**Background**

Small film crews, survey offices and technical colleges buy camera drones from our catalogue. They need a craft that keeps a costly camera in the air when one motor stops, and that they can mend themselves. We want an octocopter: a drone with eight propellers, all in one plane. We are a plastics moulder that also assembles electronics. Planned sales are 500 a year.

**Goals**

- Carry a camera and gimbal of 1.2 kg and hover with it for 12 minutes on about 480 W.
- Stay level and land under control with any one motor stopped.
- Let a customer change a propeller or a broken arm with hand tools, without soldering.
- Let one hand cut off the battery from outside.

**Constraints**

- Gimbals clamp to two parallel rods, 10 mm across and 60 mm apart. At least 110 mm must stay free between the rods and the ground.
- Lamps and guards fasten beside each motor with M3 screws.
- Supply: 14.8 V lithium polymer packs, for which customers have chargers.
- Propeller speed: 9,500 rpm at most.
- Size ready to fly: at most 1,050 mm over the turning propellers, to lie in an estate car, and 250 mm high.
- Mass with battery, without camera: at most 2.8 kg.
- Landing with the camera at 0.6 m/s, taken as 60 N upwards on each foot.
- Outdoor use in dry weather, with landings on damp grass.
- Works cost with battery, without camera: at most 900 euros.
- Our press takes parts up to 300 mm long, and the tooling budget covers eight moulds.

# The design

## What the craft must lift

I allow 2.54 kg for the craft with its battery. With the camera it weighs 3.74 kg, or 36.7 N, so each rotor carries 4.6 N in hover. I size each for 10 N at 9,500 rpm.

The hands of rotation alternate round the ring, so their torques cancel. If one rotor stops, the other three of its hand can give 10, 10 and 8.3 N, and the four of the other hand 10, 10, 4.1 and 4.1 N. Tilt and yaw then balance at 56 N, half as much again as the weight.

The second load case is the landing. Four feet at 60 N make 240 N, or 6.5 times the weight.

## Propeller size sets the ring

| Propeller | Ring | Result |
|---|---|---|
| 200 mm | smaller | hover power rises to 480 × 242/200 = 580 W; about 10 minutes |
| 242 mm | 680 mm | 922 mm over the discs; chosen |
| 278 mm, at the span limit | 772 mm | arms of 318 mm, too long for the press |

At 680 mm the axes stand 260 mm apart, which leaves 18 mm between discs. The ideal hover power is 8 × 29.3 = 234 W, so 480 W asks for 49% from propeller, motor and controller together, and for more once the gimbal and electronics take their share.

## Motor against propeller

A 2216 outrunner of 880 rpm/V drives each propeller directly.

| | Needed | Available |
|---|---|---|
| Torque in hover | 0.14 × 4.6/10 = 0.064 N m | 0.11 N m lasting |
| Torque at 10 N thrust | 0.14 N m | 0.17 N m peak |
| Current at 10 N thrust | 0.14 / 0.0109 = 13 A | motor 15 A, controller 30 A |

Thrust runs through the shaft and its clip into the lower of two 684 bearings. Unloaded, on a full pack, the motor would reach 880 × 16.8 = 14,800 rpm, so the flight controller must cap the throttle.

## Arms that carry thrust and wires

A carbon tube with a clamp at each end makes three pieces of every arm, and 24 to align. One moulded truss does the whole job, and at 4,000 arms a year a mould pays. All eight arms have one shape, 272 mm long, and the truss has room for the controller and the leads. Six are moulded in orange; the two in black show which way is forward.

At 10 N, the rails are worst loaded where the deep root has run out, 135 mm from the motor: 1,350 N mm on the two rails alone gives about 24 MPa. Damp glass-filled nylon stands about 110 MPa. The root is 33.6 mm deep and hands its moment to two plates as 10 × 222/33.6 = 66 N of push and pull. Three screws from above and two from below hold it, and two pegs place it. Three M3 inserts beside the motor take lamps and guards.

## Plates that are also the wiring

Carbon plates would need a separate power board and harness. Two 1.6 mm FR4 boards should cost less and do both jobs. The lower one is the bus: eight motors at 15 A, 5 A for the gimbal and 2 A for the electronics make 127 A. The copper's thickness, and its heating between the slots at that current, still have to be worked out. The upper one is bare of copper, so that it doesn't screen the satellite receiver beneath it.

## Where the battery goes

| Place | Verdict |
|---|---|
| Under the craft | pack and gimbal both need the place on the hub's axis |
| On top | 33 mm higher, and open to a broken blade |
| Between the plates | uses depth that the arm roots need anyway; chosen |

The bay is 32 mm high. The 28 mm pack lies on a 0.5 mm pad, with 3.5 mm free for swelling. It slides in from the left between two rails, and a strap across each end holds it.

Its leads loop down to a plug under the left rim, where a hand can pull it. The plug carries 110 A lasting and 180 A at peak.

## Legs and the pull on their screws

Four legs stand under the side arms, each turned 28 degrees towards nose or tail. Straight under the arms, the feet would be only 155 mm apart fore and aft; turned, they are 220 mm apart, and 325 mm across. Six holes in the flange let one leg serve both turns.

A foot pushed up by 60 N levers the leg about the plate's edge. A screw at the flange's inner end then takes up to 60 × 71/25 = 170 N. A standoff carries that pull up to the arm's tongue and the upper plate, so the lower plate doesn't bear it alone.

## Materials and moulds

| Piece | Material | Process | What it asks of the shape |
|---|---|---|---|
| Arm | PA6-GF30 | moulded | 1° draft, 0.6° on the ribs; truss open from below |
| Leg | PA6-GF30 | moulded on its side | pockets from both sides; a slide for the flange's seat |
| Propellers, two hands | PA6-GF30 | moulded, bore reamed | edges thick enough to fill |
| Rod hanger, battery rail | PA6-GF30 | moulded | bosses for heat-set inserts |
| Socket holder | PA6-GF30 V0 | moulded | 3° draft on its core |
| Plates | FR4 | etched, drilled, routed | rounded inside corners |
| Clamp plate | aluminium 5052 | laser-cut, countersunk | flat |
| Battery pad, foam pad | PET, foam | die-cut | flat |

That makes seven moulds. Motors, controllers, connectors, carbon rods, grommets, collars and standoffs are bought.

## Leads and sensors

Each speed controller is tied under its arm's root, in open air. Three phase leads lie in a groove under the spine and rise through the pad into the motor. The rear throttle leads cross under the lower plate, beneath tape, because the battery fills the bay from side to side. The compass sits on a leg, 35 mm above the ground, away from the bus current.

## Assembly and repair

1. Solder the connectors and nuts to the lower plate; fit socket holder, pad, hangers and rails.
2. Screw each leg to its standoff, then fit the arms, complete with motor and controller.
3. Plug in the arms, then fit and connect the electronics.
4. Fit the rods, the upper plate and its 24 screws, then the battery and the propellers.

A propeller comes off with three screws. For an arm the upper plate must come off first; motor, supply and throttle lead then unplug, and two cable ties are cut and renewed. A rear arm's throttle lead also has to come out from under the tape.

## Check against the brief

| Target | Verdict |
|---|---|
| 1.2 kg camera | to be tested; calculated thrust is 80 N against 36.7 N |
| 12 minutes at 480 W | to be tested; needs 96 of the pack's 118 Wh |
| One motor stopped | to be tested; calculated thrust is 56 N against 36.7 N |
| Repair without soldering | met, if spare arms are sold with their inserts already set |
| Battery cut off by one hand | to be tested; the plug is in reach, but a stiff one drags the craft along unless the hand also braces on the rim; if that fails, the plug needs a lever |
| Rods 10 mm, 60 mm apart | met |
| 110 mm under the rods | met, 127 mm, and 122 mm under their collars |
| M3 fixings at the motors | met, three on each arm |
| 14.8 V packs | met |
| 9,500 rpm | to be tested; depends on the throttle cap |
| 1,050 mm span, 250 mm height | met, 922 and 221 mm |
| 2.8 kg | not shown yet; I allow 2.54 kg, only 9% under the limit, so the pieces must be added up and a craft weighed |
| 60 N on each foot | to be tested; I estimate 60 MPa at the leg's notch |
| Dry weather, damp grass | to be tested; solder joints are coated, but the motors are open |
| 900 euros | not costed; bought pieces, moulding and assembly must be priced before release; one arm mould, one leg mould and plates that serve as wiring help |
| 300 mm press, eight moulds | met, 272 mm and seven |

Weak spots that remain:

- A landing at 1 m/s would bring the leg close to its strength.
- The bus has no main fuse, because a blown one would drop the craft. Each branch is to have its own, not in the model yet. A short ahead of these could set the pack on fire; this stays open until the buyer agrees to it or asks for a fuse at the pack.
- At the 127 A peak the main plug runs above its lasting rating of 110 A, so that can only be brief; the flight controller has to limit it.
- Changing an arm means undoing 24 screws on top.

design.py (build123d, millimetres) builds the pieces and their assembly, and ends with product, the parts list, where each made piece names the folder of its shop programs. Its other words: bodies: what moves as one, the first standing still; joins: how the copies of a body hold; joints: a tree, each at 0 in the pose drawn; flexible: thin and springy; cables: drawn only; order: each copy with the way it comes from, and how far; show: about six seconds of the product at work; in_place: wound, tied or threaded where it sits; carries: the load of its use; yearly: how many are made in a year; spec: the ratings, loads, sizes and flows of such a product; drives: what moves each axis; tools: tool points with their payload; balances: it walks, flies, swims or balances. Part 1 of 2:

FILE: design.py
"""Octocopter for aerial video: eight moulded truss arms between two circuit-board plates, on four bowed legs."""
import functools
import math

from build123d import *


# ---------------------------------------------------------------- layout: +y is forward, between the black arms
ARMS = 8
ARM_STEP = 360 / ARMS
FIRST_ARM = 90 + ARM_STEP / 2
BLACK_ARMS = (0, 7)
MOTOR_R = 340  # hub axis to motor axis
LEG_H = 146.5
PLATE_T = 1.6
BAY_H = 32  # between the plates
BAY_Z = LEG_H + PLATE_T
ROOF_Z = BAY_Z + BAY_H
ARM_Z = ROOF_Z + PLATE_T
DRAFT = 1
RIB_DRAFT = 0.6

# ---------------------------------------------------------------- fasteners
FRAME_SCREW, FRAME_HOLE = 2.5, 2.9
MOTOR_SCREW, MOTOR_HOLE = 3, 3.4
CLAMP_SCREW, CLAMP_HOLE, CLAMP_SINK = 2, 2.2, 4.5
INSERT_L = 4
INSERT_BORE_L = 5.5
ROOT_INSERT_D, ANCHOR_INSERT_D = 3.5, 4
LEAD_IN = 0.3
PEG_D, PEG_H = 2, 1.4  # arms, legs and battery rails locate in the lower plate with two pegs each
PEG_HOLE, PEG_SLOT = 2.1, 2.7  # a hole places the first peg, and a slot clocks the second

# ---------------------------------------------------------------- plates
PLATE_FLAT = 101.5  # centre to the octagon's sides
LOBE_END = 121.5
LOBE_TIP_HALF, LOBE_ROOT_HALF = 15.5, 17.5
LOBE_ROOT, LOBE_FILLET, LOBE_CORNER = 100, 10, 1
ROOT_X, ROOT_Y = 118, 11.5  # the two screws through each post
TONGUE_X = 96.5  # the third screw from above
WINDOW_IN, WINDOW_OUT, WINDOW_HALF = 68, 87.5, 24.5
WINDOW_CORNER_IN, WINDOW_CORNER_OUT = 6, 3
SLOT_L, SLOT_W = 25, 5.5
SLOTS = [(24.5, 0), (40, -15), (40, 15), (55.5, -15), (55.5, 15)]
ARC_RADII, ARC_SPAN, ARC_W = (66, 87.5), 21, 8
RING_R = sum(ARC_RADII) / 2  # the land between the lower plate's curved slots

# ---------------------------------------------------------------- arm: x from the hub axis, z = 0 on top of the rails
ARM_DEEP = BAY_H + PLATE_T
ARM_STEP_X = LOBE_END + 0.4
SHOULDER, WAIST, PAD_CORNER = (111, 15.8), (205, 13.6), (347.5, 19.7)  # the flank's arc
ARM_TIP, TIP_R, PAD_R = 365.5, 4, 19
TONGUE_TIP, TONGUE_R = 87, 6
EDGE_R, EDGE_DROP, CHEEK_R = 0.8, PLATE_T, 1.6
RAIL_T, RAIL_H = 3, 8
PAD_H, PAD_SKIN = 6, 4
TRUSS_START, TRUSS_END = 130, 314
RAIL_END, RAIL_RUNOUT, RAIL_TAPER = 317, 3.5, 0.1
CHEEK_START, CHEEK_END = 120, 205  # a quarter ellipse from the posts up to the rails
HEEL = [(114.2, -ARM_DEEP), (113.6, -16), (111.5, -9), (105, -5.6)]
DECK_T = 4.2
SPINE_W, CROWN_H, CROWN_HALF = 4, 1.8, 10.5
CROWN_RISE, CROWN_FALL = 12, 6
RIB_T = 1.6
RIB_H, ROOT_RIB_H, RIB_EASE = 7.7, 9, (158, 180)
LEAD_WAY_W, LEAD_WAY_Z, LEAD_WAY_X = 8, -PAD_H, (158, 185)  # the phase leads lie in a groove under the spine
RAIL_NODES = [132, 157, 181.5, 206, 230.5, 256, 283, 313]
POST_X, POST_R = (113.6, 122), 2.5
FORK_W, FORK_TOP, FORK_WEB = 11.5, 8.5, 2.5
BOSS_D, TONGUE_BOSS_H = 7.4, 5
POST_PEG_Y = 7.2
ANCHORS = [(359, 0), (328, 14.8), (328, -14.8)]  # accessory face, 3 x M3
ANCHOR_MOUTH = 3.1
VENT_R, VENT_W, VENT_SPAN = 13.8, 3.6, 44
PAD_WINDOW = [(319.5, 14.5), (322, 2), (327.5, 6)]
MOUNT_SPANS, MOUNT_TURN, MOUNT_RELIEF = (16, 19), 45, 8  # motor face, 16 x 19 M3 cross
LEAD_SLOT_R, LEAD_SLOT = 10, (7.6, 3.2)  # in the motor's base
LEAD_HOLE = (9, 4.8)  # in the pad: it passes the bullet plugs one by one
TIE_W, TIE_T, TIE_HEAD = 2.5, 1, (4.7, 5, 3.6)
ROOT_TIE, SPAN_TIE = (132.8, -0.7), (256, CROWN_H - TIE_T)  # x and z of their seats on the spine

# ---------------------------------------------------------------- leg: x outward from its flange's centre, z = 0 on the floor
LEGS = {1: -1, 2: 1, 5: -1, 6: 1}  # arm, and the side to which its leg is turned
LEG_TURN = 28
LEG_W, LEG_WEB, LEG_RIM = 10, 2.4, 1.6
FLANGE_L, FLANGE_W, FLANGE_T = 22.6, 28, 2.6
LEG_HUMP = [(19.5, 144), (15.5, 145.7), (10, LEG_H - 0.2)]
LEG_NOTCH, LEG_NOTCH_R = [(34.5, 135), (32.5, 131.8), (28.7, 134.2), (30.3, 137)], 1.5
LEG_KNEE = [(59.3, 115), (57, 118.9), (54, 121.8)]
LEG_BACK = [(86, 5), (80.7, 62)]
LEG_FOOT = [(79, 0), (89.3, 0), (89.3, 0.8)]
LEG_BELLY = [(73, 55), (47.5, 109), (19, 130), (2, 136)]
TAIL_END, TAIL_T, TAIL_STEP, KEEL_END = -23.5, 4.4, (-9, -13), 140.6  # the flange runs on inward under the plate, on a keel, to a third screw
STANDOFF_D, STANDOFF_L = 5, BAY_H - TONGUE_BOSS_H  # it takes that screw's pull up to the arm's tongue and the upper plate
LEG_CORES = [[(-24, 142), (-24, 138), (-13, 138), (-13, 140.6), (2.5, 138.2), (8.5, 136.2), (8.5, 142)], [(23, 130.6), (30.5, 127), (30.3, 129.3), (25.5, 131.9)]]
LEG_WINDOWS = [((16, 140.3), (21.5, 136.6), 5.8), ((38.6, 126.1), (48.2, 119.4), 6.8)]
LEG_POCKETS = [(3.5, 40, 0, 1.8), (42.3, 81, 1.5, 2.6), (83.3, 116.5, 4.3, 3)]  # from, to, slant of the top, corner radius

# ---------------------------------------------------------------- motor 2216: z = 0 on the pad, +x away from the hub
CAN_D = 27.5
CAN_BORE = 24.7  # the steel ring's wall carries the flux from magnet to magnet
END_RING_BORE, CAP_LIP = 23.9, 0.9
BASE_H, BASE_FLOOR, BASE_BEVEL, BASE_RIM = 5.2, 2.4, 2.2, 1.2
BASE_WINDOW = (11, 1.8)
BASE_THREAD = 5
END_RING_Z, CAN_Z, CAP_Z, MOTOR_H = 5.6, 7.4, 25.7, 30.4
CAP_ROOF, CAP_SCOOP, CAP_SEAT_D, CAP_VENT_D = 26.8, 28.2, 10, 3.6
STATOR_D, STACK_Z, STACK_H, TEETH = 22, 8.2, 16, 12
YOKE_D, TOOTH_W, SHOE_T, SLOT_MOUTH = 13.2, 1.7, 0.8, 1.4
COIL_R, COIL_HEAD = (6.9, 10), 2
POLES, MAGNET_W, AIR_GAP = 14, 4.2, 0.25
TUBE_D, TUBE_H = 10.5, 24.5
SHAFT_D, SHAFT_Z, PILOT_H, PILOT_PLAY = 4, -0.8, 2.6, 0.04
BEARING_D, BEARING_W, RACE_D = 9, 4, 5.6  # 684ZZ
BEARING_Z = (1, TUBE_H - BEARING_W)
CLIP_GROOVE, CLIP_D, CLIP_T = 3.2, 7, 0.6  # DIN 6799

# ---------------------------------------------------------------- propeller 9.5 x 3.7: z = 0 on the motor's cap
HUB_L, HUB_W, HUB_T = 16, 10.8, 3
HUB_BORE, HUB_HOLE = SHAFT_D, 2.4  # the bore is reamed H7
NOSE_LAND, TRAIL_LAND = 0.4, 0.8  # the least that the melt fills
# radius, leading edge y and z, trailing edge y and z, thickness, camber; 10 N of thrust for 0.14 N m at 9500 rpm
BLADE = [(HUB_L / 2, HUB_W / 2, HUB_T / 2, -HUB_W / 2, HUB_T / 2, HUB_T, 0),
         (16, 6.6, 3.7, -5.2, 1.1, 2.6, 0.1), (26, 9.8, 6.4, -6.4, 0.5, 2.2, 0.5), (39, 12.7, 8, -8.8, 0.2, 2, 0.9),
         (53, 14.7, 7.7, -10.4, 0.3, 1.9, 1.2), (68, 14.9, 6.6, -11.1, 0.7, 1.7, 1.3), (83, 13.2, 5.3, -11, 1, 1.5, 1.2),
         (97, 10, 4.2, -10.3, 1.3, 1.3, 1), (110, 5, 3.2, -9, 1.6, 1.2, 0.7), (121, -2, 2.5, -7.5, 1.9, 1.1, 0.2)]
ARROW_AT, ARROW_R, ARROW_DEEP = (4.6, 1.6), 2, 0.3  # under the clamp plate, it points the way that this hand turns
BLADE_TO_ARM = 80
CLAMP_D, CLAMP_T, CLAMP_PITCH_R, CLAMP_LOBE_R = 14, 2, 6, 2.8

# ---------------------------------------------------------------- payload rods, 10 mm at 60 mm centres
ROD_D, ROD_BORE, ROD_SPAN, ROD_Y = 10, 8, 60, (-45, 135)
HANGER_Y, HANGER_PITCH, HANGER_KEY = (-35, 96.5), 12, 4
HANGER_T, HANGER_DROP, HANGER_RING, HANGER_BOSS_H = 3, 14.2, 18, 6.5
GROMMET_BORE, GROMMET_GROOVE, GROMMET_D, GROMMET_LIP, GROMMET_RIM = 9.8, 13, 16, 2.5, 0.6  # a light grip: with its collars slackened, a hand slides the rod
COLLAR_D, COLLAR_W, COLLAR_SLIT = 20, 5.5, 1  # one on each side of a front grommet: they hold the rod both ways
PINCH_X, PINCH_SEAT, PINCH_L, PINCH_HEAD = 7.3, 3, 8, (3.8, 2)  # its M2 screw, which is turned from below

# ---------------------------------------------------------------- battery lane, right through the bay along x
BATTERY, BATTERY_EDGE = (195, 54, 28), 3
LANE_W = 56.5
BATTERY_PAD, BATTERY_PAD_R = (2 * PLATE_FLAT - 1, LANE_W - 0.5, 0.5), 3  # a slippery floor; 3.5 stay free over the pack, for swelling
GUIDE_L, GUIDE_H, GUIDE_T, GUIDE_FLARE = 164, 18, 2.3, (10, 2)  # a rail on each side, flared at both ends
GUIDE_BOSS, GUIDE_BOSS_H, GUIDE_PEG_X = (45, 4.2), 7, 30
STRAP_W, STRAP_T, STRAP_Z, STRAP_LAP = 16, 1, 2, 40  # one across each end, from standoff to standoff
BATTERY_LEAD_Z = 22.5  # the leads leave the pack's left end over the strap

# ---------------------------------------------------------------- main plug, under the left rim, below the pack's leads
QS8 = dict(pitch=13, wide=27, high=14, body=30, nose=13, shroud=1.2, plug=28)
QS8_GROOVE = (16, 3, 1)  # in the socket's flanks: from the mouth, width, depth
HOLDER_L, HOLDER_T, HOLDER_PLAY = 61.5, 2, 0.2  # it holds the socket, and covers its leads and their solder pads
HOLDER_DRAFT = 3  # its core shuts on the cavity at the mouth
HOLDER_SCREWS, HOLDER_BOSS_D, HOLDER_EAR = [(x, y) for x in (-5.5, -26.5) for y in (-18.8, 18.8)], 9, 2.5
NUT_D, NUT_H, NUT_PILOT, NUT_HOLE = 5.1, 4, (3.5, 1.4), 3.7  # soldered under the plate, so that nothing stands up in the battery's lane
INLET_PAD, INLET_PAD_BACK = (12, 8), 53.5  # from the socket's mouth

# ---------------------------------------------------------------- electrics in the bay, under the roots and on a leg
LANE_PITCH = 4  # the rear rotors' flat signal leads cross under the lower plate, side by side
TAPE = (36, 100, 0.15)
FOAM_PAD, FOAM_PAD_R = (10, 10, 3), 1.5
ESC, ESC_X = (28, 15, 5.5), 125
BULLET_PIN, BULLET_SLEEVE, BULLET_PITCH = (3.5, 7), (4.2, 8), 4.5  # diameter and length
CONTROLLER, CONTROLLER_Y = (46, 30, 13), 47
CONTROLLER_FEET, MODULE_FEET = (28, 17), 12
SIGNAL_PLUG, SIGNAL_DEEP, SIGNAL_PITCH, SIGNAL_PORTS = (14, 2.6, 7.8), 6, 3.8, 7
SIGNAL_SOCKET, SIGNAL_SOCKET_ANGLE = (12, 10, 4.6), 45  # the gimbal's, under the plate
POWER_MODULE, POWER_MODULE_ANGLE = (24, 16, 8), 44
RECEIVER, RECEIVER_ANGLE = (26, 16, 7), 134
GPS_D, GPS_H, GPS_FEET = 34, 8, 24  # face up under the front window, higher than the pack
GPS_POST_L, GPS_POST_AF, GPS_STUD = 23, 5, 5
COMPASS, COMPASS_ARM, COMPASS_Z = (18, 11, 5), 1, 35  # low on the inside of the front left leg, far from the flight current
LEG_TIE_Z = 100
XT30 = dict(pitch=5, pin=1.9, wide=10, high=5.2, body=(2, 8), nose=6, shroud=0.7, plug=13.5)
PLUG_GRIP = 0.015
XT30_R, XT30_SIDE_R, XT30_ASIDE = 72, 76, 9  # the sockets' pins; those of the side arms stand out and aside, clear of rail and standoff
AUX_ANGLE, AUX_PITCH = 57, 2.5  # the power module's socket
PHASE_D, PHASE_PITCH, SUPPLY_D, SIGNAL_D, MAIN_D = 2, 2.1, 2.2, 1.2, 6.3

BASED = (Align.CENTER, Align.CENTER, Align.MIN)
HUNG = (Align.CENTER, Align.CENTER, Align.MAX)


def lean(depth, angle=DRAFT):
    return depth * math.tan(math.radians(angle))


def polar(r, angle):
    return r * math.cos(math.radians(angle)), r * math.sin(math.radians(angle))


def flip(point):
    return point[0], -point[1]


def corners_near(sketch, *points):
    return [sketch.vertices().sort_by_distance((*p, 0))[0] for p in points]


def insert_bore(d, depth):
    """The room for a heat-set insert, down from z = 0, with its lead-in."""
    with BuildPart() as bore:
        Cylinder(d / 2, depth, align=HUNG)
        Cone(d / 2, d / 2 + LEAD_IN, LEAD_IN, align=HUNG)
    return bore.part


def peg(length=PEG_D):
    """A locating peg with its lead-in, up from z = 0; a longer one is a key."""
    with BuildPart() as part:
        with BuildSketch(Plane.XY.offset(-LEAD_IN)):
            if length > PEG_D:
                SlotOverall(length, PEG_D)
            else:
                Circle(PEG_D / 2)
        extrude(amount=LEAD_IN + PEG_H)
        chamfer(part.edges().group_by(Axis.Z)[-1], LEAD_IN)
    return part.part


def on_plan(at, points):
    """Points of a piece that stands at that place, in the plates' x and y."""
    return [tuple((at * Pos(*point)).position)[:2] for point in points]


UPSIDE_DOWN = Rot(180, 0, 0)
ALONG_Y = Rot(-90, 0, 0)
ARM_ANGLES = [FIRST_ARM + k * ARM_STEP for k in range(ARMS)]
POST_HOLES = [(ROOT_X, ROOT_Y), (ROOT_X, -ROOT_Y)]
POST_PEGS = [(ROOT_X, POST_PEG_Y), (ROOT_X, -POST_PEG_Y)]
TOP_HOLES = [*POST_HOLES, (TONGUE_X, 0)]
LEG_HOLES = [(x * ROOT_Y * math.sin(math.radians(LEG_TURN)), y * ROOT_Y * math.cos(math.radians(LEG_TURN))) for x in (-1, 1) for y in (-1, 1)]
TAIL_HOLES = [polar(TONGUE_X - ROOT_X, side * LEG_TURN) for side in (-1, 1)]
LEG_PEGS = [(0, 0), (TAIL_HOLES[0][0], 0)]  # the inner one finds its slot only if the leg is turned the right way
MOUNT_HOLES = [polar(MOUNT_SPANS[k % 2] / 2, MOUNT_TURN + 90 * k) for k in range(4)]
CLAMP_HOLES = [polar(CLAMP_PITCH_R, 120 * k) for k in range(3)]
HANGERS = [(side * ROD_SPAN / 2, y) for side in (-1, 1) for y in HANGER_Y]
HANGER_HOLES = [(x + side * HANGER_PITCH / 2, y) for x, y in HANGERS for side in (-1, 1)]
SPARE_HOLES = [(x, -y) for x, y in HANGER_HOLES if y == HANGER_Y[1]]  # at the rear rim, for the hangers of longer rods
GUIDE_HOLES = [(side * GUIDE_BOSS[0], GUIDE_BOSS[1]) for side in (-1, 1)]
GUIDE_PEGS = [(side * GUIDE_PEG_X, GUIDE_T / 2) for side in (-1, 1)]
GPS_HOLES = [(side * GPS_FEET / 2, 0) for side in (-1, 1)]

ARM_AT = [Pos(0, 0, ARM_Z) * Rot(0, 0, a) for a in ARM_ANGLES]
LEG_AT = {k: ARM_AT[k] * Pos(ROOT_X, 0, -ARM_Z) * Rot(0, 0, side * LEG_TURN) for k, side in LEGS.items()}
STANDOFF_AT = {k: ARM_AT[k] * Pos(TONGUE_X, 0, -ARM_DEEP) for k in LEGS}
GUIDE_AT = [Rot(0, 0, a) * Pos(0, LANE_W / 2, BAY_Z) for a in (0, 180)]
GPS_AT = Pos(0, RING_R, BAY_Z)
MAIN_AT = Pos(-PLATE_FLAT, 0, LEG_H) * Rot(0, 180, 0)
QS8_AT = MAIN_AT * Pos(0, 0, QS8["high"]) * UPSIDE_DOWN  # its minus side, with the cut corners, lies to the rear, at the black lead and the ground pad
XT30_RADII = [XT30_SIDE_R if k in LEGS else XT30_R for k in range(ARMS)]
XT30_AT = [at * Pos(XT30_RADII[k], LEGS.get(k, 0) * XT30_ASIDE, -ARM_DEEP) for k, at in enumerate(ARM_AT)]
OUTLET_AT = Pos(0, XT30_SIDE_R, LEG_H) * Rot(0, 0, 90) * UPSIDE_DOWN  # the gimbal's supply, under the plate between the rods

LOWER_HOLES = [*[hole for at in ARM_AT for hole in on_plan(at, POST_HOLES)], *[hole for k in LEGS for hole in on_plan(ARM_AT[k], TOP_HOLES[2:])],
               *HANGER_HOLES, *SPARE_HOLES, *[hole for at in GUIDE_AT for hole in on_plan(at, GUIDE_HOLES)], *on_plan(GPS_AT, GPS_HOLES)]
NUT_HOLES = on_plan(MAIN_AT, HOLDER_SCREWS)
PEG_PAIRS = [*[on_plan(at, POST_PEGS) for at in ARM_AT], *[on_plan(at, LEG_PEGS) for at in LEG_AT.values()], *[on_plan(at, GUIDE_PEGS) for at in GUIDE_AT]]


# ================================================================ plates
def plate_outline():
    with BuildSketch() as outline:
        RegularPolygon(PLATE_FLAT, ARMS, major_radius=False, rotation=ARM_STEP / 2)
        with PolarLocations(0, ARMS, FIRST_ARM):
            Polygon((0, 0), (LOBE_ROOT, -LOBE_ROOT_HALF), (LOBE_END, -LOBE_TIP_HALF), (LOBE_END, LOBE_TIP_HALF), (LOBE_ROOT, LOBE_ROOT_HALF), align=None)
        fillet([v for v in outline.vertices() if math.hypot(v.X, v.Y) < ROOT_X], LOBE_FILLET)
        fillet([v for v in outline.vertices() if math.hypot(v.X, v.Y) > ROOT_X], LOBE_CORNER)
    return outline.sketch


def upper_plate_shape():
    inner_half = WINDOW_HALF - lean(WINDOW_OUT - WINDOW_IN, ARM_STEP / 2)
    with BuildSketch() as window:
        Polygon((WINDOW_IN, -inner_half), (WINDOW_OUT, -WINDOW_HALF), (WINDOW_OUT, WINDOW_HALF), (WINDOW_IN, inner_half), align=None)
        fillet(window.vertices().group_by(Axis.X)[0], WINDOW_CORNER_IN)
        fillet(window.vertices().group_by(Axis.X)[-1], WINDOW_CORNER_OUT)
    with BuildSketch() as shape:
        add(plate_outline())
        with PolarLocations(0, ARMS):
            add(window.sketch, mode=Mode.SUBTRACT)
        with PolarLocations(0, 4), Locations(*SLOTS):
            SlotOverall(SLOT_L, SLOT_W, rotation=90, mode=Mode.SUBTRACT)
    return shape.sketch


def lower_plate_shape():
    arcs = [Edge.make_three_point_arc(polar(r, -ARC_SPAN / 2), (r, 0), polar(r, ARC_SPAN / 2)) for r in ARC_RADII]
    with BuildSketch() as shape:
        add(plate_outline())
        with PolarLocations(0, ARMS):
            for arc in arcs:
                SlotArc(arc, ARC_W, mode=Mode.SUBTRACT)
        with Locations(*[Pos(*b) * Rot(0, 0, math.degrees(math.atan2(b[1] - a[1], b[0] - a[0]))) for a, b in PEG_PAIRS]):
            SlotOverall(PEG_SLOT, PEG_HOLE, mode=Mode.SUBTRACT)
        with Locations(*HANGERS):
            SlotOverall(HANGER_KEY + 0.3, PEG_HOLE + 0.1, mode=Mode.SUBTRACT)
    return shape.sketch


def make_upper_plate():
    with BuildPart() as plate:
        extrude(upper_plate_shape(), amount=PLATE_T)
        with PolarLocations(0, ARMS, FIRST_ARM), Locations(*TOP_HOLES):
            Hole(FRAME_HOLE / 2)
    return plate.part


def make_lower_plate():
    with BuildPart() as plate:
        extrude(lower_plate_shape(), amount=PLATE_T)
        with Locations(*LOWER_HOLES):
            Hole(FRAME_HOLE / 2)
        with Locations(*[first for first, _ in PEG_PAIRS]):
            Hole(PEG_HOLE / 2)
        with Locations(*NUT_HOLES):
            Hole(NUT_HOLE / 2)
        with Locations(*[pin for at in (*XT30_AT, OUTLET_AT) for pin in on_plan(at, [(0, side * XT30["pitch"] / 2) for side in (-1, 1)])]):
            Hole(XT30["pin"] / 2)
    return plate.part


# ================================================================ arm
def arm_plan(inset=0.0, z=0.0):
    """The arm's outline from above: tongue, waisted flanks and pointed pad."""
    with BuildSketch() as plan:
        with BuildLine():
            for side in (tuple, flip):
                Line((TONGUE_TIP, 0), side(SHOULDER))
                ThreePointArc(side(SHOULDER), side(WAIST), side(PAD_CORNER))
                Line(side(PAD_CORNER), (ARM_TIP, 0))
        make_face()
        fillet(corners_near(plan, (ARM_TIP, 0)), TIP_R)
        fillet(corners_near(plan, (TONGUE_TIP, 0), SHOULDER, flip(SHOULDER)), TONGUE_R)
        fillet(corners_near(plan, PAD_CORNER, flip(PAD_CORNER)), PAD_R)
        if inset:
            offset(amount=-inset, kind=Kind.INTERSECTION)
    face = plan.face()
    return Pos(0, 0, z) * (face if face.normal_at().Z > 0 else -face)


def flank(x):
    """Half the arm's width at x."""
    arc = Edge.make_three_point_arc(SHOULDER, WAIST, PAD_CORNER)
    return arc.arc_center.Y - math.sqrt(arc.radius ** 2 - (x - arc.arc_center.X) ** 2)


def arm_crown():
    """The low roof that lifts the spine above the rails."""
    end = TRUSS_END + CROWN_FALL
    with BuildPart() as crown:
        with BuildSketch():
            with Locations(((TRUSS_START + end) / 2, 0)):
                Rectangle(end - TRUSS_START, 2 * CROWN_HALF)
        with BuildSketch(Plane.XY.offset(CROWN_H)):
            with Locations(((TRUSS_START + CROWN_RISE + TRUSS_END) / 2, 0)):
                Rectangle(TRUSS_END - TRUSS_START - CROWN_RISE, SPINE_W)
        loft(ruled=True)
    return crown.part


def arm_truss():
    """Spine and crossed ribs, under the crown and above the way for the leads."""
    start, end = TRUSS_START - 1, TRUSS_END + CROWN_FALL
    nodes = [(x, flank(x) - RAIL_T + 0.5) for x in RAIL_NODES]
    with BuildPart() as room:
        with BuildSketch(Plane.XZ):
            Polygon((start, 0), (start, -ROOT_RIB_H), (RIB_EASE[0], -ROOT_RIB_H), (RIB_EASE[1], -RIB_H), (end, -RIB_H), (end, 0), align=None)
        extrude(amount=PAD_CORNER[1], both=True)
        add(arm_crown())
        with BuildSketch(Plane.XZ):
            Polygon((LEAD_WAY_X[0], -ROOT_RIB_H), (end, -ROOT_RIB_H), (end, LEAD_WAY_Z), (LEAD_WAY_X[1], LEAD_WAY_Z), align=None)
        extrude(amount=LEAD_WAY_W / 2, both=True, mode=Mode.SUBTRACT)
    with BuildPart() as truss:
        bars = [((TRUSS_START - 0.5, 0), (TRUSS_END + 1, 0), SPINE_W)]
        bars += [(side(a), side(flip(b)), RIB_T) for a, b in zip(nodes, nodes[1:]) for side in (tuple, flip)]
        for (xa, ya), (xb, yb), thick in bars:
            with BuildSketch(Plane.XY.offset(CROWN_H)):
                with Locations(((xa + xb) / 2, (ya + yb) / 2)):
                    Rectangle(math.hypot(xb - xa, yb - ya), thick, rotation=math.degrees(math.atan2(yb - ya, xb - xa)))
            extrude(amount=-CROWN_H - ROOT_RIB_H - 1, taper=RIB_DRAFT)
        add(room.part, mode=Mode.INTERSECT)
    return truss.part


def arm_hollow():
    """The room between the rails, from the tongue to the pad."""
    with BuildPart() as hollow:
        loft([arm_plan(RAIL_T - lean(ARM_DEEP + 1), -ARM_DEEP - 1), arm_plan(RAIL_T + lean(1), 1)], ruled=True)
        with BuildSketch(Plane.XZ):  # what stays: the deck under the plate, and the pad
            Polygon((0, -DECK_T), (TRUSS_START - lean(DECK_T), -DECK_T), (TRUSS_START, 0), (TRUSS_START, 2), (0, 2), align=None)
            Polygon((TRUSS_END, 2), (TRUSS_END, 0), (TRUSS_END + lean(PAD_H), -PAD_H), (ARM_TIP, -PAD_H), (ARM_TIP, 2), align=None)
        extrude(amount=ARM_DEEP, both=True, mode=Mode.SUBTRACT)
    return hollow.part


def arm_top_pins():
    """The bores for the three upper inserts; those in the posts run on to meet the lower ones."""
    with BuildPart() as pins:
        with Locations(*[(x, y, -PLATE_T) for x, y in TOP_HOLES]):
            add(insert_bore(ROOT_INSERT_D, INSERT_BORE_L))
        with Locations(*[(x, y, -PLATE_T - INSERT_BORE_L) for x, y in POST_HOLES]):
            Cone(ROOT_INSERT_D / 2 - lean(BAY_H / 2 - INSERT_BORE_L), ROOT_INSERT_D / 2, BAY_H / 2 - INSERT_BORE_L, align=HUNG)
    return pins.part


def tie_grooves():
    with BuildPart() as grooves:
        for x, z in (ROOT_TIE, SPAN_TIE):
            with BuildSketch(Plane.XY.offset(z)):
                with Locations((x, 0)):
                    Rectangle(TIE_W + 0.3, SPINE_W + 0.6)
            extrude(amount=CROWN_H, taper=-10)
    return grooves.part


@functools.cache
def make_arm():
    with BuildPart() as arm:
        # skin: drafted down from the parting, with a rounded top edge
        extrude(arm_plan(z=-EDGE_DROP), amount=EDGE_DROP)
        fillet(arm.edges().group_by(Axis.Z)[-1], EDGE_R)
        loft([arm_plan(lean(ARM_DEEP - EDGE_DROP), -ARM_DEEP), arm_plan(z=-EDGE_DROP)], ruled=True)
        # side view: the cheeks sweep up into the rails, and the heel into the tongue
        with BuildSketch(Plane.XZ):
            with Locations((CHEEK_END, -ARM_DEEP - 1)):
                Ellipse(CHEEK_END - CHEEK_START, ARM_DEEP + 1 - RAIL_H)
            Polygon((CHEEK_END, -ARM_DEEP), (ARM_TIP + 1, -ARM_DEEP), (ARM_TIP + 1, -PAD_H), (RAIL_END + RAIL_RUNOUT, -PAD_H), (RAIL_END, RAIL_TAPER - RAIL_H), (CHEEK_END, -RAIL_H), align=None)
            with BuildLine():
                Line(HEEL[0], HEEL[1])
                ThreePointArc(*HEEL[1:])
                Polyline(HEEL[-1], (TONGUE_TIP, HEEL[-1][1]), (TONGUE_TIP, -ARM_DEEP), HEEL[0])
            make_face()
        extrude(amount=ARM_DEEP, both=True, mode=Mode.SUBTRACT)
        under = [e for e in arm.edges() if e.bounding_box().max.Z < -EDGE_DROP - 0.1 and abs(e.center().Y) > 1]  # where the flanks meet the underside
        fillet([e for e in under if CHEEK_START < e.center().X < RAIL_END or HEEL[-1][0] < e.center().X < HEEL[0][0]], CHEEK_R)
        add(arm_hollow(), mode=Mode.SUBTRACT)
        # forked root: two posts, an arched web between them, and the tongue's boss
        post_w = flank(POST_X[1]) - 0.2 - FORK_W / 2 + lean(ARM_DEEP)
        with BuildSketch(Plane.XY.offset(-DECK_T + 1)):
            with Locations((sum(POST_X) / 2, 0)), GridLocations(0, 2 * (flank(POST_X[1]) - 0.2) - post_w, 1, 2):
                RectangleRounded(POST_X[1] - POST_X[0], post_w, POST_R)
        extrude(amount=-(ARM_DEEP - DECK_T + 1), taper=DRAFT)
        with BuildPart():
            with BuildSketch(Plane.XY.offset(-DECK_T + 1)):
                with Locations((ROOT_X, 0)):
                    Rectangle(FORK_WEB, FORK_W + 3)
            extrude(amount=-(FORK_TOP + FORK_W / 3 - DECK_T + 1), taper=DRAFT)
            with Locations((ROOT_X, 0, -FORK_TOP - FORK_W / 2)):
                Cylinder(FORK_W / 2, 2 * FORK_WEB, rotation=(0, 90, 0), mode=Mode.SUBTRACT)
        with Locations((TONGUE_X, 0, -DECK_T + 1)):
            Cylinder(BOSS_D / 2, PLATE_T + TONGUE_BOSS_H - DECK_T + 1, align=HUNG)
        # truss
        add(arm_truss())
        with BuildPart():  # the crown's nose, on the pad
            add(arm_crown())
            split(bisect_by=Plane.YZ.offset(TRUSS_END))
        add(tie_grooves(), mode=Mode.SUBTRACT)
        # step in which the upper plate lies flush
        with Locations((ARM_STEP_X, 0, -PLATE_T)):
            Box(ARM_STEP_X, 2 * ARM_DEEP, 2 * PLATE_T, align=(Align.MAX, Align.CENTER, Align.MIN), mode=Mode.SUBTRACT)
        # motor pad, cored from below round the anchor bosses
        with BuildSketch(Plane.XY.offset(-PAD_H)):
            add(arm_plan(RAIL_T + 0.1))
            split(bisect_by=Plane.YZ.offset(RAIL_END + 1))
            with Locations(*ANCHORS):
                Circle(BOSS_D / 2, mode=Mode.SUBTRACT)
        extrude(amount=PAD_H - PAD_SKIN, mode=Mode.SUBTRACT)
        with BuildSketch() as window:
            Polygon(*PAD_WINDOW, align=None)
            fillet(window.vertices(), 0.8)
        vent = Edge.make_three_point_arc(polar(VENT_R, -VENT_SPAN / 2), (VENT_R, 0), polar(VENT_R, VENT_SPAN / 2))
        with BuildSketch(Plane.XY.offset(-PAD_H)):
            add(window.sketch)
            mirror(about=Plane.XZ)
            with Locations((MOTOR_R, 0)):
                with PolarLocations(0, 3, -90, 270):
                    SlotArc(vent, VENT_W)
                with Locations((-LEAD_SLOT_R, 0)):
                    SlotOverall(*LEAD_HOLE, rotation=90)
                Circle(MOUNT_RELIEF / 2)
        extrude(amount=PAD_H + 1, taper=DRAFT, mode=Mode.SUBTRACT)
        with Locations((MOTOR_R, 0)), Locations(*MOUNT_HOLES):
            Cylinder(MOTOR_HOLE / 2, 2 * PAD_H, mode=Mode.SUBTRACT)
        # bores for the inserts
        with Locations(*[(x, y, -PAD_H) for x, y in ANCHORS]):
            add(insert_bore(ANCHOR_INSERT_D, INSERT_L + 0.5), rotation=(180, 0, 0), mode=Mode.SUBTRACT)
            Cylinder(ANCHOR_MOUTH / 2, PAD_H, align=BASED, mode=Mode.SUBTRACT)
        add(arm_top_pins(), mode=Mode.SUBTRACT)
        with Locations(*[(x, y, -ARM_DEEP) for x, y in POST_HOLES]):
            add(insert_bore(ROOT_INSERT_D, INSERT_BORE_L), rotation=(180, 0, 0), mode=Mode.SUBTRACT)
            with Locations((0, 0, INSERT_BORE_L)):
                Cone(ROOT_INSERT_D / 2, ROOT_INSERT_D / 2 - lean(BAY_H / 2 - INSERT_BORE_L), BAY_H / 2 - INSERT_BORE_L, align=BASED, mode=Mode.SUBTRACT)
        with Locations(*[(x, y, -ARM_DEEP) for x, y in POST_PEGS]):
            add(peg(), rotation=(180, 0, 0))
    return arm.part


# ================================================================ leg
def leg_profile():
    with BuildSketch() as profile:
        with BuildLine():
            Polyline(*LEG_FOOT, LEG_BACK[0])
            ThreePointArc(*LEG_BACK, LEG_KNEE[0])
            ThreePointArc(*LEG_KNEE)
            Polyline(LEG_KNEE[-1], *LEG_NOTCH, LEG_HUMP[0])
            ThreePointArc(*LEG_HUMP)
            belly = ThreePointArc(LEG_FOOT[0], *LEG_BELLY[:2])
            for point in LEG_BELLY[2:]:
                belly = TangentArc(belly @ 1, point, tangent=belly % 1)
            Polyline(LEG_HUMP[-1], (TAIL_END + 1, LEG_HUMP[-1][1]), (TAIL_END + 1, KEEL_END), LEG_BELLY[-1])
        make_face()
        fillet(corners_near(profile, *LEG_NOTCH[1:3]), LEG_NOTCH_R)
    return profile.sketch


def leg_pockets():
    """The recesses in each side, which leave a rim and a web."""
    def along(arc, rim, low, high):
        centre, r = arc.arc_center, arc.radius + rim
        return [(centre.X + math.sqrt(r * r - (z - centre.Y) ** 2), z) for z in (low, (low + high) / 2, high)]

    back = Edge.make_three_point_arc(*LEG_BACK, LEG_KNEE[0])
    belly = Edge.make_three_point_arc(LEG_FOOT[0], *LEG_BELLY[:2])
    with BuildSketch() as pockets:
        for low, high, slant, corner in LEG_POCKETS:
            outer, inner = along(back, -LEG_RIM, low, high), along(belly, LEG_RIM, low, high - slant)
            with BuildSketch() as pocket:
                with BuildLine():
                    ThreePointArc(*outer)
                    ThreePointArc(*inner)
                    Line(outer[0], inner[0])
                    Line(outer[-1], inner[-1])
                make_face()
                fillet(pocket.vertices(), corner)
        for corners in LEG_CORES:
            with BuildSketch() as core:
                Polygon(*corners, align=None)
                fillet(core.vertices(), 0.6)
    return pockets.sketch


LEG_SEAT, TAIL_SEAT = FLANGE_T - lean(LEG_HOLES[-1][1], RIB_DRAFT), TAIL_T - lean(TAIL_HOLES[0][1], RIB_DRAFT)


@functools.cache
def leg_flange():
    """Thin where it shows, and thicker at its tail; drafted from the middle plane."""
    with BuildPart() as flange:
        for out in (-FLANGE_W / 2, 0, FLANGE_W / 2):
            less = lean(abs(out), RIB_DRAFT)
            thin, thick = LEG_H - FLANGE_T + less, LEG_H - TAIL_T + less
            with BuildSketch(Plane.XZ.offset(out)):
                Polygon((FLANGE_L / 2 - less, LEG_H), (TAIL_END + less, LEG_H), (TAIL_END + less, thick), (TAIL_STEP[1], thick), (TAIL_STEP[0], thin), (FLANGE_L / 2 - less, thin), align=None)
        loft(ruled=True)
    return flange.part


def leg_pins():
    """The flange's six holes: a leg turned either way finds three of them under the arm's screws."""
    with BuildPart() as pins:
        with Locations(*[(x, y, LEG_H) for x, y in LEG_HOLES + TAIL_HOLES]):
            Cylinder(FRAME_HOLE / 2, TAIL_T + 1, align=HUNG)
        add(leg_flange(), mode=Mode.INTERSECT)
    return pins.part


@functools.cache
def make_leg():
    with BuildPart() as half:  # lying on its middle plane, and drafted from there
        with BuildSketch():
            add(leg_profile())
        extrude(amount=LEG_W / 2, taper=DRAFT)
        with BuildSketch(Plane.XY.offset(LEG_W / 2)):
            add(leg_pockets())
        extrude(amount=-(LEG_W - LEG_WEB) / 2, taper=DRAFT, mode=Mode.SUBTRACT)
        with BuildSketch(Plane.XY.offset(LEG_W / 2)):
            for a, b, wide in LEG_WINDOWS:
                SlotCenterPoint(((a[0] + b[0]) / 2, (a[1] + b[1]) / 2), b, wide)
        extrude(amount=-LEG_W / 2, taper=DRAFT, mode=Mode.SUBTRACT)
    with BuildPart() as leg:
        add(half.part, rotation=(90, 0, 0))
        mirror(about=Plane.XZ)
        add(leg_flange())
        add(leg_pins(), mode=Mode.SUBTRACT)
        with Locations(*[(x, y, LEG_H) for x, y in LEG_PEGS]):
            add(peg())
    return leg.part


# ================================================================ propeller
CHORD_STEPS = (0, 0.04, 0.12, 0.25, 0.42, 0.6, 0.8, 1)


def blade_line(row, skin):
    """Points from the leading to the trailing edge, on the upper skin (1), the mean line (0) or the lower skin (-1)."""
    r, lead_y, lead_z, trail_y, trail_z, thick, camber = row
    nose, trail = (thick, thick) if row == BLADE[0] else (NOSE_LAND, TRAIL_LAND)
    land = lambda s: nose + (trail - nose) * s
    return [Vector(r, lead_y + (trail_y - lead_y) * s,
                   lead_z + (trail_z - lead_z) * s + 4 * camber * s * (1 - s) + skin * (land(s) + (thick - land(s)) * 2.6 * math.sqrt(s) * (1 - s)) / 2) for s in CHORD_STEPS]


def blade_section(row):
    upper, lower = blade_line(row, 1), blade_line(row, -1)
    return Face(Wire([Edge.make_spline(upper, parameters=list(CHORD_STEPS)), Edge.make_line(upper[-1], lower[-1]),
                      Edge.make_spline(lower, parameters=list(CHORD_STEPS)), Edge.make_line(lower[0], upper[0])]))


PROPELLER_HOLES = [(-y, x) for x, y in CLAMP_HOLES]


@functools.cache
def propeller_blank():
    """As moulded: the sprue stands where the bore is reamed afterwards."""
    with BuildPart() as blade:
        loft([blade_section(row) for row in BLADE])
    with BuildPart() as propeller:
        Box(HUB_L, HUB_W, HUB_T, align=BASED)
        with PolarLocations(0, 2):
            add(blade.part)
        with Locations(*PROPELLER_HOLES):
            Hole(HUB_HOLE / 2)
        with BuildSketch(Plane.XY.offset(HUB_T)), Locations(ARROW_AT):
            RegularPolygon(ARROW_R, 3, rotation=90)
        extrude(amount=-ARROW_DEEP, taper=10, mode=Mode.SUBTRACT)
    return propeller.part


def make_propeller_ccw():
    with BuildPart() as propeller:
        add(propeller_blank())
        Hole(HUB_BORE / 2)
    return propeller.part


def make_propeller_cw():
    with BuildPart() as propeller:
        add(make_propeller_ccw())
        mirror(about=Plane.YZ, mode=Mode.REPLACE)
    return propeller.part


def clamp_outline():
    with BuildSketch() as outline:
        Circle(CLAMP_D / 2)
        with Locations(*CLAMP_HOLES):
            Circle(CLAMP_LOBE_R)
        fillet([v for v in outline.vertices() if abs(v.Y) > 0.1], 1)
    return outline.sketch


def make_clamp_plate():
    with BuildPart() as clamp:
        extrude(clamp_outline(), amount=CLAMP_T)
        with Locations(*[(x, y, CLAMP_T) for x, y in CLAMP_HOLES]):
            CounterSinkHole(CLAMP_HOLE / 2, CLAMP_SINK / 2, counter_sink_angle=90)
    return clamp.part


# ================================================================ motor, bought whole
def ring(outer, inner, low, high):
    with BuildPart() as part:
        with BuildSketch(Plane.XY.offset(low)):
            Circle(outer / 2)
            Circle(inner / 2, mode=Mode.SUBTRACT)
        extrude(amount=high - low)
    return part.part


def make_motor_base():
    can, tube = CAN_D / 2, TUBE_D / 2
    with BuildPart() as base:
        with BuildSketch(Plane.XZ):
            Polygon((BEARING_D / 2, 0), (can - BASE_BEVEL, 0), (can, BASE_BEVEL), (can, BASE_H), (can - BASE_RIM, BASE_H), (can - BASE_RIM, BASE_FLOOR),
                    (tube + 1, BASE_FLOOR), (tube + 1, STACK_Z), (tube, STACK_Z), (tube, TUBE_H), (BEARING_D / 2, TUBE_H), align=None)
        revolve(axis=Axis.Z)
        add(ring(BEARING_D, BEARING_D - 1, BEARING_Z[0] + BEARING_W, BEARING_Z[1]))  # shoulder between the bearings
        with Locations(*MOUNT_HOLES):
            Cylinder(MOTOR_SCREW / 2 + 1.2, BASE_THREAD, align=BASED)
            Cylinder(MOTOR_SCREW / 2, BASE_THREAD, align=BASED, mode=Mode.SUBTRACT)
        with Locations((0, 0, BASE_FLOOR)), PolarLocations(can, 4):
            Box(6, *BASE_WINDOW, align=BASED, mode=Mode.SUBTRACT)
        with BuildSketch():  # vents in the floor; the leads come through the inner one
            with PolarLocations(LEAD_SLOT_R - 0.4, 4):
                SlotOverall(*LEAD_SLOT, rotation=90)
        extrude(amount=BASE_FLOOR, mode=Mode.SUBTRACT)
    return base.part


def make_motor_stator():
    with BuildPart() as stator:
        with BuildSketch(Plane.XY.offset(STACK_Z)):
            Circle(STATOR_D / 2)
            Circle(STATOR_D / 2 - SHOE_T, mode=Mode.SUBTRACT)
            with PolarLocations(STATOR_D / 2, TEETH, 180 / TEETH):
                Rectangle(4 * SHOE_T, SLOT_MOUTH, mode=Mode.SUBTRACT)
            with PolarLocations(0, TEETH):
                Rectangle(STATOR_D / 2 - SHOE_T / 2, TOOTH_W, align=(Align.MIN, Align.CENTER))
            Circle(YOKE_D / 2)
            Circle(TUBE_D / 2, mode=Mode.SUBTRACT)
        extrude(amount=STACK_H)
    return stator.part


def make_motor_windings():
    halves = [lean(r, 180 / TEETH) - 0.15 for r in COIL_R]
    with BuildPart() as coil:
        for r, half in zip(COIL_R, halves):
            with BuildSketch(Plane.YZ.offset(r)):
                with Locations((0, STACK_Z + STACK_H / 2)):
                    RectangleRounded(2 * half, STACK_H + 2 * COIL_HEAD, 1)
        loft(ruled=True)
        with Locations((0, 0, STACK_Z)):
            Box(STATOR_D, TOOTH_W, STACK_H, align=BASED, mode=Mode.SUBTRACT)
    with BuildPart() as windings:
        with PolarLocations(0, TEETH):
            add(coil.part)
        add(ring(2 * COIL_R[0] + 1, YOKE_D - 0.4, STACK_Z - 1, STACK_Z - 0.2))  # the wires that cross from coil to coil
    return windings.part


def make_motor_magnets():
    bore = STATOR_D + 2 * AIR_GAP
    with BuildPart() as magnets:
        add(ring(CAN_BORE, bore, STACK_Z, STACK_Z + STACK_H))
        with Locations((0, 0, STACK_Z)), PolarLocations(CAN_BORE / 2, POLES):
            Box(CAN_BORE - bore + 1, math.pi * bore / POLES - MAGNET_W, STACK_H, align=BASED, mode=Mode.SUBTRACT)
        add(ring(CAN_BORE, CAN_BORE - 1.6, CAN_Z, STACK_Z))  # the comb that spaces them
    return magnets.part


def make_motor_ring():
    return ring(CAN_D, CAN_BORE, CAN_Z, CAP_Z)


def make_motor_end_ring():
    return ring(CAN_D, END_RING_BORE, END_RING_Z, CAN_Z)


def make_motor_cap():
    can, inside, spigot, top = CAN_D / 2, CAN_BORE / 2 - CAP_LIP, STACK_Z + STACK_H, MOTOR_H - 0.6
    with BuildPart() as cap:
        with BuildSketch(Plane.XZ):
            Polygon((SHAFT_D / 2, TUBE_H), (RACE_D / 2, TUBE_H), (RACE_D / 2 + 1, CAP_ROOF), (inside, CAP_ROOF), (inside, spigot), (CAN_BORE / 2, spigot),
                    (CAN_BORE / 2, CAP_Z), (can, CAP_Z), (can, top - 0.8), (can - 1, top), (CLAMP_PITCH_R + 2.5, top), (CLAMP_PITCH_R + 2, MOTOR_H), (SHAFT_D / 2, MOTOR_H), align=None)
        revolve(axis=Axis.Z)
        with BuildSketch(Plane.XY.offset(CAP_SCOOP)):  # three scoops, each round a screw's pedestal
            with PolarLocations(0, 3):
                Polygon((0, 0), polar(CAN_D, -42), polar(CAN_D, 42), align=None)
            with PolarLocations(CLAMP_PITCH_R, 3):
                RectangleRounded(7, 5, 1.5, mode=Mode.SUBTRACT)
            Circle(CAP_SEAT_D / 2, mode=Mode.SUBTRACT)
        extrude(amount=MOTOR_H - CAP_SCOOP, mode=Mode.SUBTRACT)
        with PolarLocations(0, 3), Locations(*[(*polar(9.6, a), CAP_ROOF) for a in (-28, 28)]):
            Cylinder(CAP_VENT_D / 2, MOTOR_H, align=BASED, mode=Mode.SUBTRACT)
        with Locations(*[(x, y, CAP_ROOF) for x, y in CLAMP_HOLES]):
            Cylinder(CLAMP_SCREW / 2, MOTOR_H, align=BASED, mode=Mode.SUBTRACT)
    return cap.part


def make_motor_shaft():
    with BuildPart() as shaft:
        with Locations((0, 0, SHAFT_Z)):
            Cylinder(SHAFT_D / 2, MOTOR_H + PILOT_H - SHAFT_Z, align=BASED)
        add(ring(SHAFT_D, SHAFT_D - PILOT_PLAY, MOTOR_H, MOTOR_H + PILOT_H), mode=Mode.SUBTRACT)  # the propeller's pilot
        ends = shaft.edges().filter_by(GeomType.CIRCLE).group_by(Axis.Z)
        chamfer(ends[0] + ends[-1], 0.4)
        add(ring(SHAFT_D, CLIP_GROOVE, BEARING_Z[0] - CLIP_T, BEARING_Z[0]), mode=Mode.SUBTRACT)
    return shaft.part


def make_motor_clip():
    with BuildPart() as clip:
        add(ring(CLIP_D, CLIP_GROOVE, BEARING_Z[0] - CLIP_T, BEARING_Z[0]))
        Box(CLIP_D, CLIP_GROOVE - 0.5, CLIP_D, align=(Align.MIN, Align.CENTER, Align.CENTER), mode=Mode.SUBTRACT)
    return clip.part


def make_bearing_inner():
    return ring(RACE_D, SHAFT_D, 0, BEARING_W)


def make_bearing_outer():
    with BuildPart() as outer:
        add(ring(BEARING_D, BEARING_D - 1.4, 0, BEARING_W))
        add(ring(BEARING_D - 1.4, RACE_D + 0.1, 0.2, BEARING_W - 0.2))  # balls and shields
    return outer.part


# ================================================================ payload rods
def hanger_pins():
    with BuildPart() as pins:
        with GridLocations(HANGER_PITCH, 0, 2, 1):
            add(insert_bore(ROOT_INSERT_D, INSERT_L + 1))
    return pins.part


def make_rod_hanger():
    with BuildPart() as hanger:
        with BuildSketch(Plane.XZ):
            Rectangle(HANGER_RING, HANGER_DROP, align=(Align.CENTER, Align.MAX))
            with Locations((0, -HANGER_DROP)):
                Circle(HANGER_RING / 2)
                Circle(GROMMET_GROOVE / 2, mode=Mode.SUBTRACT)
        extrude(amount=HANGER_T / 2, both=True)
        chamfer(hanger.edges().filter_by(GeomType.CIRCLE).group_by(SortBy.RADIUS)[0], LEAD_IN)
        with GridLocations(HANGER_PITCH, 0, 2, 1):
            Cylinder(BOSS_D / 2, HANGER_BOSS_H, align=HUNG)
        fillet([e for e in hanger.edges().filter_by(GeomType.CIRCLE) if abs(e.center().Z + HANGER_BOSS_H) < 0.01 and abs(e.radius - BOSS_D / 2) < 0.01], 0.8)
        add(hanger_pins(), mode=Mode.SUBTRACT)
        add(peg(HANGER_KEY))
    return hanger.part


def make_grommet():
    """Its lips taper to a thin rim, which folds through the hanger's hole."""
    cheek, face = HANGER_T / 2, HANGER_T / 2 + GROMMET_LIP
    half = [(GROMMET_GROOVE / 2, cheek), (GROMMET_D / 2, cheek), (GROMMET_D / 2, cheek + GROMMET_RIM), (GROMMET_BORE / 2 + 1, face), (GROMMET_BORE / 2, face)]
    with BuildPart() as grommet:
        with BuildSketch(Plane.XZ):
            Polygon(*half, *map(flip, reversed(half)), align=None)
        revolve(axis=Axis.Z)
    return grommet.part


def make_payload_rod():
    with BuildPart() as rod:
        add(ring(ROD_D, ROD_BORE, 0, ROD_Y[1] - ROD_Y[0]))
        chamfer(rod.edges().filter_by(GeomType.CIRCLE).group_by(SortBy.RADIUS)[-1], 0.4)
    return rod.part


PINCH_AT = Pos(PINCH_X, PINCH_SEAT, 0) * ALONG_Y


def make_rod_collar():
    with BuildPart() as collar:
        add(ring(COLLAR_D, ROD_D, -COLLAR_W / 2, COLLAR_W / 2))
        chamfer(collar.edges().filter_by(GeomType.CIRCLE), LEAD_IN)
        Box(COLLAR_D, COLLAR_SLIT, COLLAR_W, align=(Align.MIN, Align.CENTER, Align.CENTER), mode=Mode.SUBTRACT)
        with Locations(PINCH_AT):
            Cylinder(PINCH_HEAD[0] / 2 + 0.1, COLLAR_D, align=BASED, mode=Mode.SUBTRACT)
            Cylinder(CLAMP_HOLE / 2, PINCH_SEAT, align=HUNG, mode=Mode.SUBTRACT)
            Cylinder(CLAMP_SCREW / 2, COLLAR_D, align=HUNG, mode=Mode.SUBTRACT)
    return collar.part

# ================================================================ battery lane
def rail_pins():
    with BuildPart() as pins:
        with Locations(*GUIDE_HOLES):
            add(insert_bore(ROOT_INSERT_D, INSERT_L + 1), rotation=(180, 0, 0))
    return pins.part


def make_battery_rail():
    """y = 0 on the face that guides the pack; z = 0 on the lower plate."""
    half, (run, flare), top = GUIDE_L / 2, GUIDE_FLARE, GUIDE_T - 2 * lean(GUIDE_H)
    line = [(-half, flare), (run - half, 0), (half - run, 0), (half, flare)]
    with BuildPart() as rail:
        with BuildSketch():
            Polygon(*line, *[(x, y + GUIDE_T) for x, y in reversed(line)], align=None)
        extrude(amount=GUIDE_H, taper=DRAFT)
        with BuildSketch(), Locations(*GUIDE_HOLES):
            Circle(BOSS_D / 2)
        extrude(amount=GUIDE_BOSS_H, taper=DRAFT)
        for x, y in GUIDE_HOLES:  # a gusset from each boss up the wall
            for z, reach in ((GUIDE_BOSS_H - 1, y + BOSS_D / 2 - 0.8), (GUIDE_H - 1, GUIDE_T)):
                with BuildSketch(Plane.XY.offset(z)), Locations((x, GUIDE_T / 2)):
                    Rectangle(top + 2 * lean(GUIDE_H - z), reach - GUIDE_T / 2, align=(Align.CENTER, Align.MIN))
            loft(ruled=True)
        add(rail_pins(), mode=Mode.SUBTRACT)
        with Locations(*GUIDE_PEGS):
            add(peg(), rotation=(180, 0, 0))
    return rail.part


def make_battery():
    with BuildPart() as battery:
        Box(*BATTERY, align=BASED)
        fillet(battery.edges(), BATTERY_EDGE)
    return battery.part


def make_battery_pad():
    return case(*BATTERY_PAD, corner=BATTERY_PAD_R, edge=0)


def make_battery_strap():
    """Two halves, each looped round a standoff; they open like doors, and close by hook and loop on the pack's end."""
    post, corner = Vector(polar(TONGUE_X, ARM_STEP / 2)), Vector(BATTERY[0] / 2 - BATTERY_EDGE, BATTERY[1] / 2 - BATTERY_EDGE)
    reach = post - corner
    leaves = math.degrees(math.atan2(reach.Y, reach.X) - math.acos((BATTERY_EDGE + STRAP_T / 2) / reach.length))
    on_corner = lambda r, angle: corner + Vector(polar(r, angle))
    across = Vector(polar(STRAP_T / 2, leaves))
    with BuildPart() as strap:
        with BuildSketch():
            with BuildLine():
                for r, end in ((BATTERY_EDGE, post - across), (BATTERY_EDGE + STRAP_T, post + across)):
                    Line((corner.X + r, 0), on_corner(r, 0))
                    CenterArc(corner, r, 0, leaves)
                    Line(on_corner(r, leaves), end)
                Line(post - across, post + across)
                Line((BATTERY[0] / 2, 0), (BATTERY[0] / 2 + STRAP_T, 0))
            make_face()
            with Locations(post):
                Circle(STANDOFF_D / 2 + STRAP_T)
                Circle(STANDOFF_D / 2, mode=Mode.SUBTRACT)
            mirror(about=Plane.XZ)
            with Locations((BATTERY[0] / 2 + STRAP_T, 0)):
                Rectangle(2 * STRAP_T, STRAP_LAP)
        extrude(amount=STRAP_W)
    return strap.part


# ================================================================ main plug: x = 0 at the socket's mouth, which faces +x; z = 0 on the plate's underside
HOLDER_INSIDE = QS8["wide"] + 2 * HOLDER_PLAY + 2 * lean(QS8["high"], HOLDER_DRAFT)


def holder_room():
    """The room for the socket and its leads, open at the mouth, and the pockets for the nuts."""
    high, (back, wide, deep) = QS8["high"], QS8_GROOVE
    with BuildPart() as room:
        with BuildSketch() as plan:
            with Locations((HOLDER_T, 0)):
                Rectangle(HOLDER_L, HOLDER_INSIDE, align=(Align.MAX, Align.CENTER))
            fillet(plan.vertices().group_by(Axis.X)[0], HOLDER_T)
            with Locations((-back, 0)), GridLocations(0, HOLDER_INSIDE, 1, 2):  # two ribs, in the socket's grooves, take the push and pull of the plug
                Rectangle(wide - HOLDER_PLAY - 2 * lean(high, HOLDER_DRAFT), 2 * deep + HOLDER_PLAY, mode=Mode.SUBTRACT)
        extrude(amount=high, taper=HOLDER_DRAFT)
        with Locations(*HOLDER_SCREWS):
            Cone(NUT_D / 2 + HOLDER_PLAY + lean(NUT_H), NUT_D / 2 + HOLDER_PLAY, NUT_H, align=BASED)
            Cylinder(FRAME_HOLE / 2, NUT_H + HOLDER_EAR, align=BASED)
    return room.part


def make_socket_holder():
    with BuildPart() as holder:
        with BuildSketch() as plan:
            Rectangle(HOLDER_L, HOLDER_INSIDE + 2 * HOLDER_T, align=(Align.MAX, Align.CENTER))
            fillet(plan.vertices().group_by(Axis.X)[0], 2 * HOLDER_T)
        extrude(amount=QS8["high"] + HOLDER_T, taper=HOLDER_DRAFT)
        chamfer(holder.edges().group_by(Axis.Z)[-1].sort_by(Axis.X)[:-1], HOLDER_T / 2)
        with BuildSketch(), Locations(*HOLDER_SCREWS):
            Circle(HOLDER_BOSS_D / 2)
        extrude(amount=NUT_H + HOLDER_EAR, taper=DRAFT)
        add(holder_room(), mode=Mode.SUBTRACT)
    return holder.part


def make_qs8_socket():
    back, wide, deep = QS8_GROOVE
    with BuildPart() as socket:
        extrude(xt_section(QS8), amount=QS8["body"], dir=(-1, 0, 0))
        extrude(xt_section(QS8, QS8["shroud"]), amount=QS8["nose"], dir=(-1, 0, 0), mode=Mode.SUBTRACT)
        with Locations((-back, 0)), GridLocations(0, QS8["wide"], 1, 2):
            Box(wide, 2 * deep, QS8["high"], align=BASED, mode=Mode.SUBTRACT)
    return socket.part


def make_qs8_plug():
    _, wide, deep = QS8_GROOVE
    with BuildPart() as plug:
        extrude(xt_section(QS8), amount=QS8["plug"], dir=(1, 0, 0))
        extrude(xt_section(QS8, QS8["shroud"] - PLUG_GRIP), amount=QS8["nose"], dir=(-1, 0, 0))
        with Locations((QS8["plug"] / 2, 0)), GridLocations(2 * wide, QS8["wide"], 3, 2):  # its grip
            Box(wide, 2 * deep, QS8["high"], align=BASED, mode=Mode.SUBTRACT)
    return plug.part


# ================================================================ electrics
def case(length, width, height, corner=2.0, edge=0.8):
    with BuildPart() as part:
        with BuildSketch():
            RectangleRounded(length, width, corner)
        extrude(amount=height)
        if edge:
            fillet(part.edges().group_by(Axis.Z)[-1], edge)
    return part.part


def make_foam_pad():
    return case(*FOAM_PAD, corner=FOAM_PAD_R, edge=0)


def make_lead_tape():
    half, crest = TAPE[0] / 2, 2 * LANE_PITCH
    under = [(-half, 0), (-crest - SIGNAL_D, 0), (-crest, SIGNAL_D), (crest, SIGNAL_D), (crest + SIGNAL_D, 0), (half, 0)]
    with BuildPart() as tape:
        with BuildSketch(Plane.XZ):
            Polygon(*under, *[(x, z + TAPE[2]) for x, z in reversed(under)], align=None)
        extrude(amount=TAPE[1] / 2, both=True)
    return tape.part


def make_speed_controller():
    """z = 0 on its back, which lies against the ribs; three bullet sockets face the motor."""
    with BuildPart() as esc:
        Box(*ESC, align=(Align.MIN, Align.CENTER, Align.MAX))
        fillet(esc.edges().filter_by(Axis.X), 1.5)
        with Locations(Plane.YZ.offset(ESC[0])), Locations((0, -ESC[2] / 2)), GridLocations(BULLET_PITCH, 0, 3, 1):
            Hole(BULLET_PIN[0] / 2 - PLUG_GRIP, BULLET_PIN[1] + 0.5)
    return esc.part


def make_bullet_plug():
    with BuildPart() as plug:
        Cylinder(BULLET_PIN[0] / 2, BULLET_PIN[1], align=HUNG)
        chamfer(plug.edges().group_by(Axis.Z)[0], 0.6)
        Cylinder(BULLET_SLEEVE[0] / 2, BULLET_SLEEVE[1], align=BASED)
    return plug.part


def tie_band(seat_z, half, shoulder_z, low, corner):
    """A band drawn tight from its seat on the spine round a bundle underneath."""
    with BuildPart() as band:
        with BuildSketch(Plane.YZ):
            with BuildSketch() as bundle:
                Polygon((-SPINE_W / 2, seat_z), (-half, shoulder_z), (-half, low), (half, low), (half, shoulder_z), (SPINE_W / 2, seat_z), align=None)
                fillet(bundle.vertices().group_by(Axis.Y)[0], corner)
            offset(amount=TIE_T)
            add(bundle.sketch, mode=Mode.SUBTRACT)
        extrude(amount=TIE_W / 2, both=True)
    return band.part


def make_cable_tie():
    """Round the spine and the speed controller, with its head underneath."""
    low = -ROOT_RIB_H - ESC[2]
    with BuildPart() as tie:
        add(tie_band(ROOT_TIE[1], ESC[1] / 2, 1 - ROOT_RIB_H, low, 1.5))
        with Locations((0, 0, low)):
            Box(*TIE_HEAD, align=HUNG)
    return tie.part


def make_lead_tie():
    """Round the spine and the phase leads, with its head in a cell of the truss."""
    half = PHASE_PITCH + PHASE_D / 2 + 0.1
    with BuildPart() as tie:
        add(tie_band(SPAN_TIE[1], half, LEAD_WAY_Z, LEAD_WAY_Z - PHASE_D - 0.2, PHASE_D / 2))
        with Locations((0, half, -RAIL_H / 2)):
            Box(*TIE_HEAD, rotation=(-90, 0, 0), align=BASED)
    return tie.part


def leg_belly(z):
    """The place on the leg's belly at height z; its z points out of the leg, and its x up along it."""
    arc = Edge.make_three_point_arc(LEG_FOOT[0], *LEG_BELLY[:2])
    slope = math.degrees(math.asin((z - arc.arc_center.Y) / arc.radius))
    return Pos(arc.arc_center.X + polar(arc.radius, slope)[0], 0, z) * Rot(0, -90 - slope, 0)
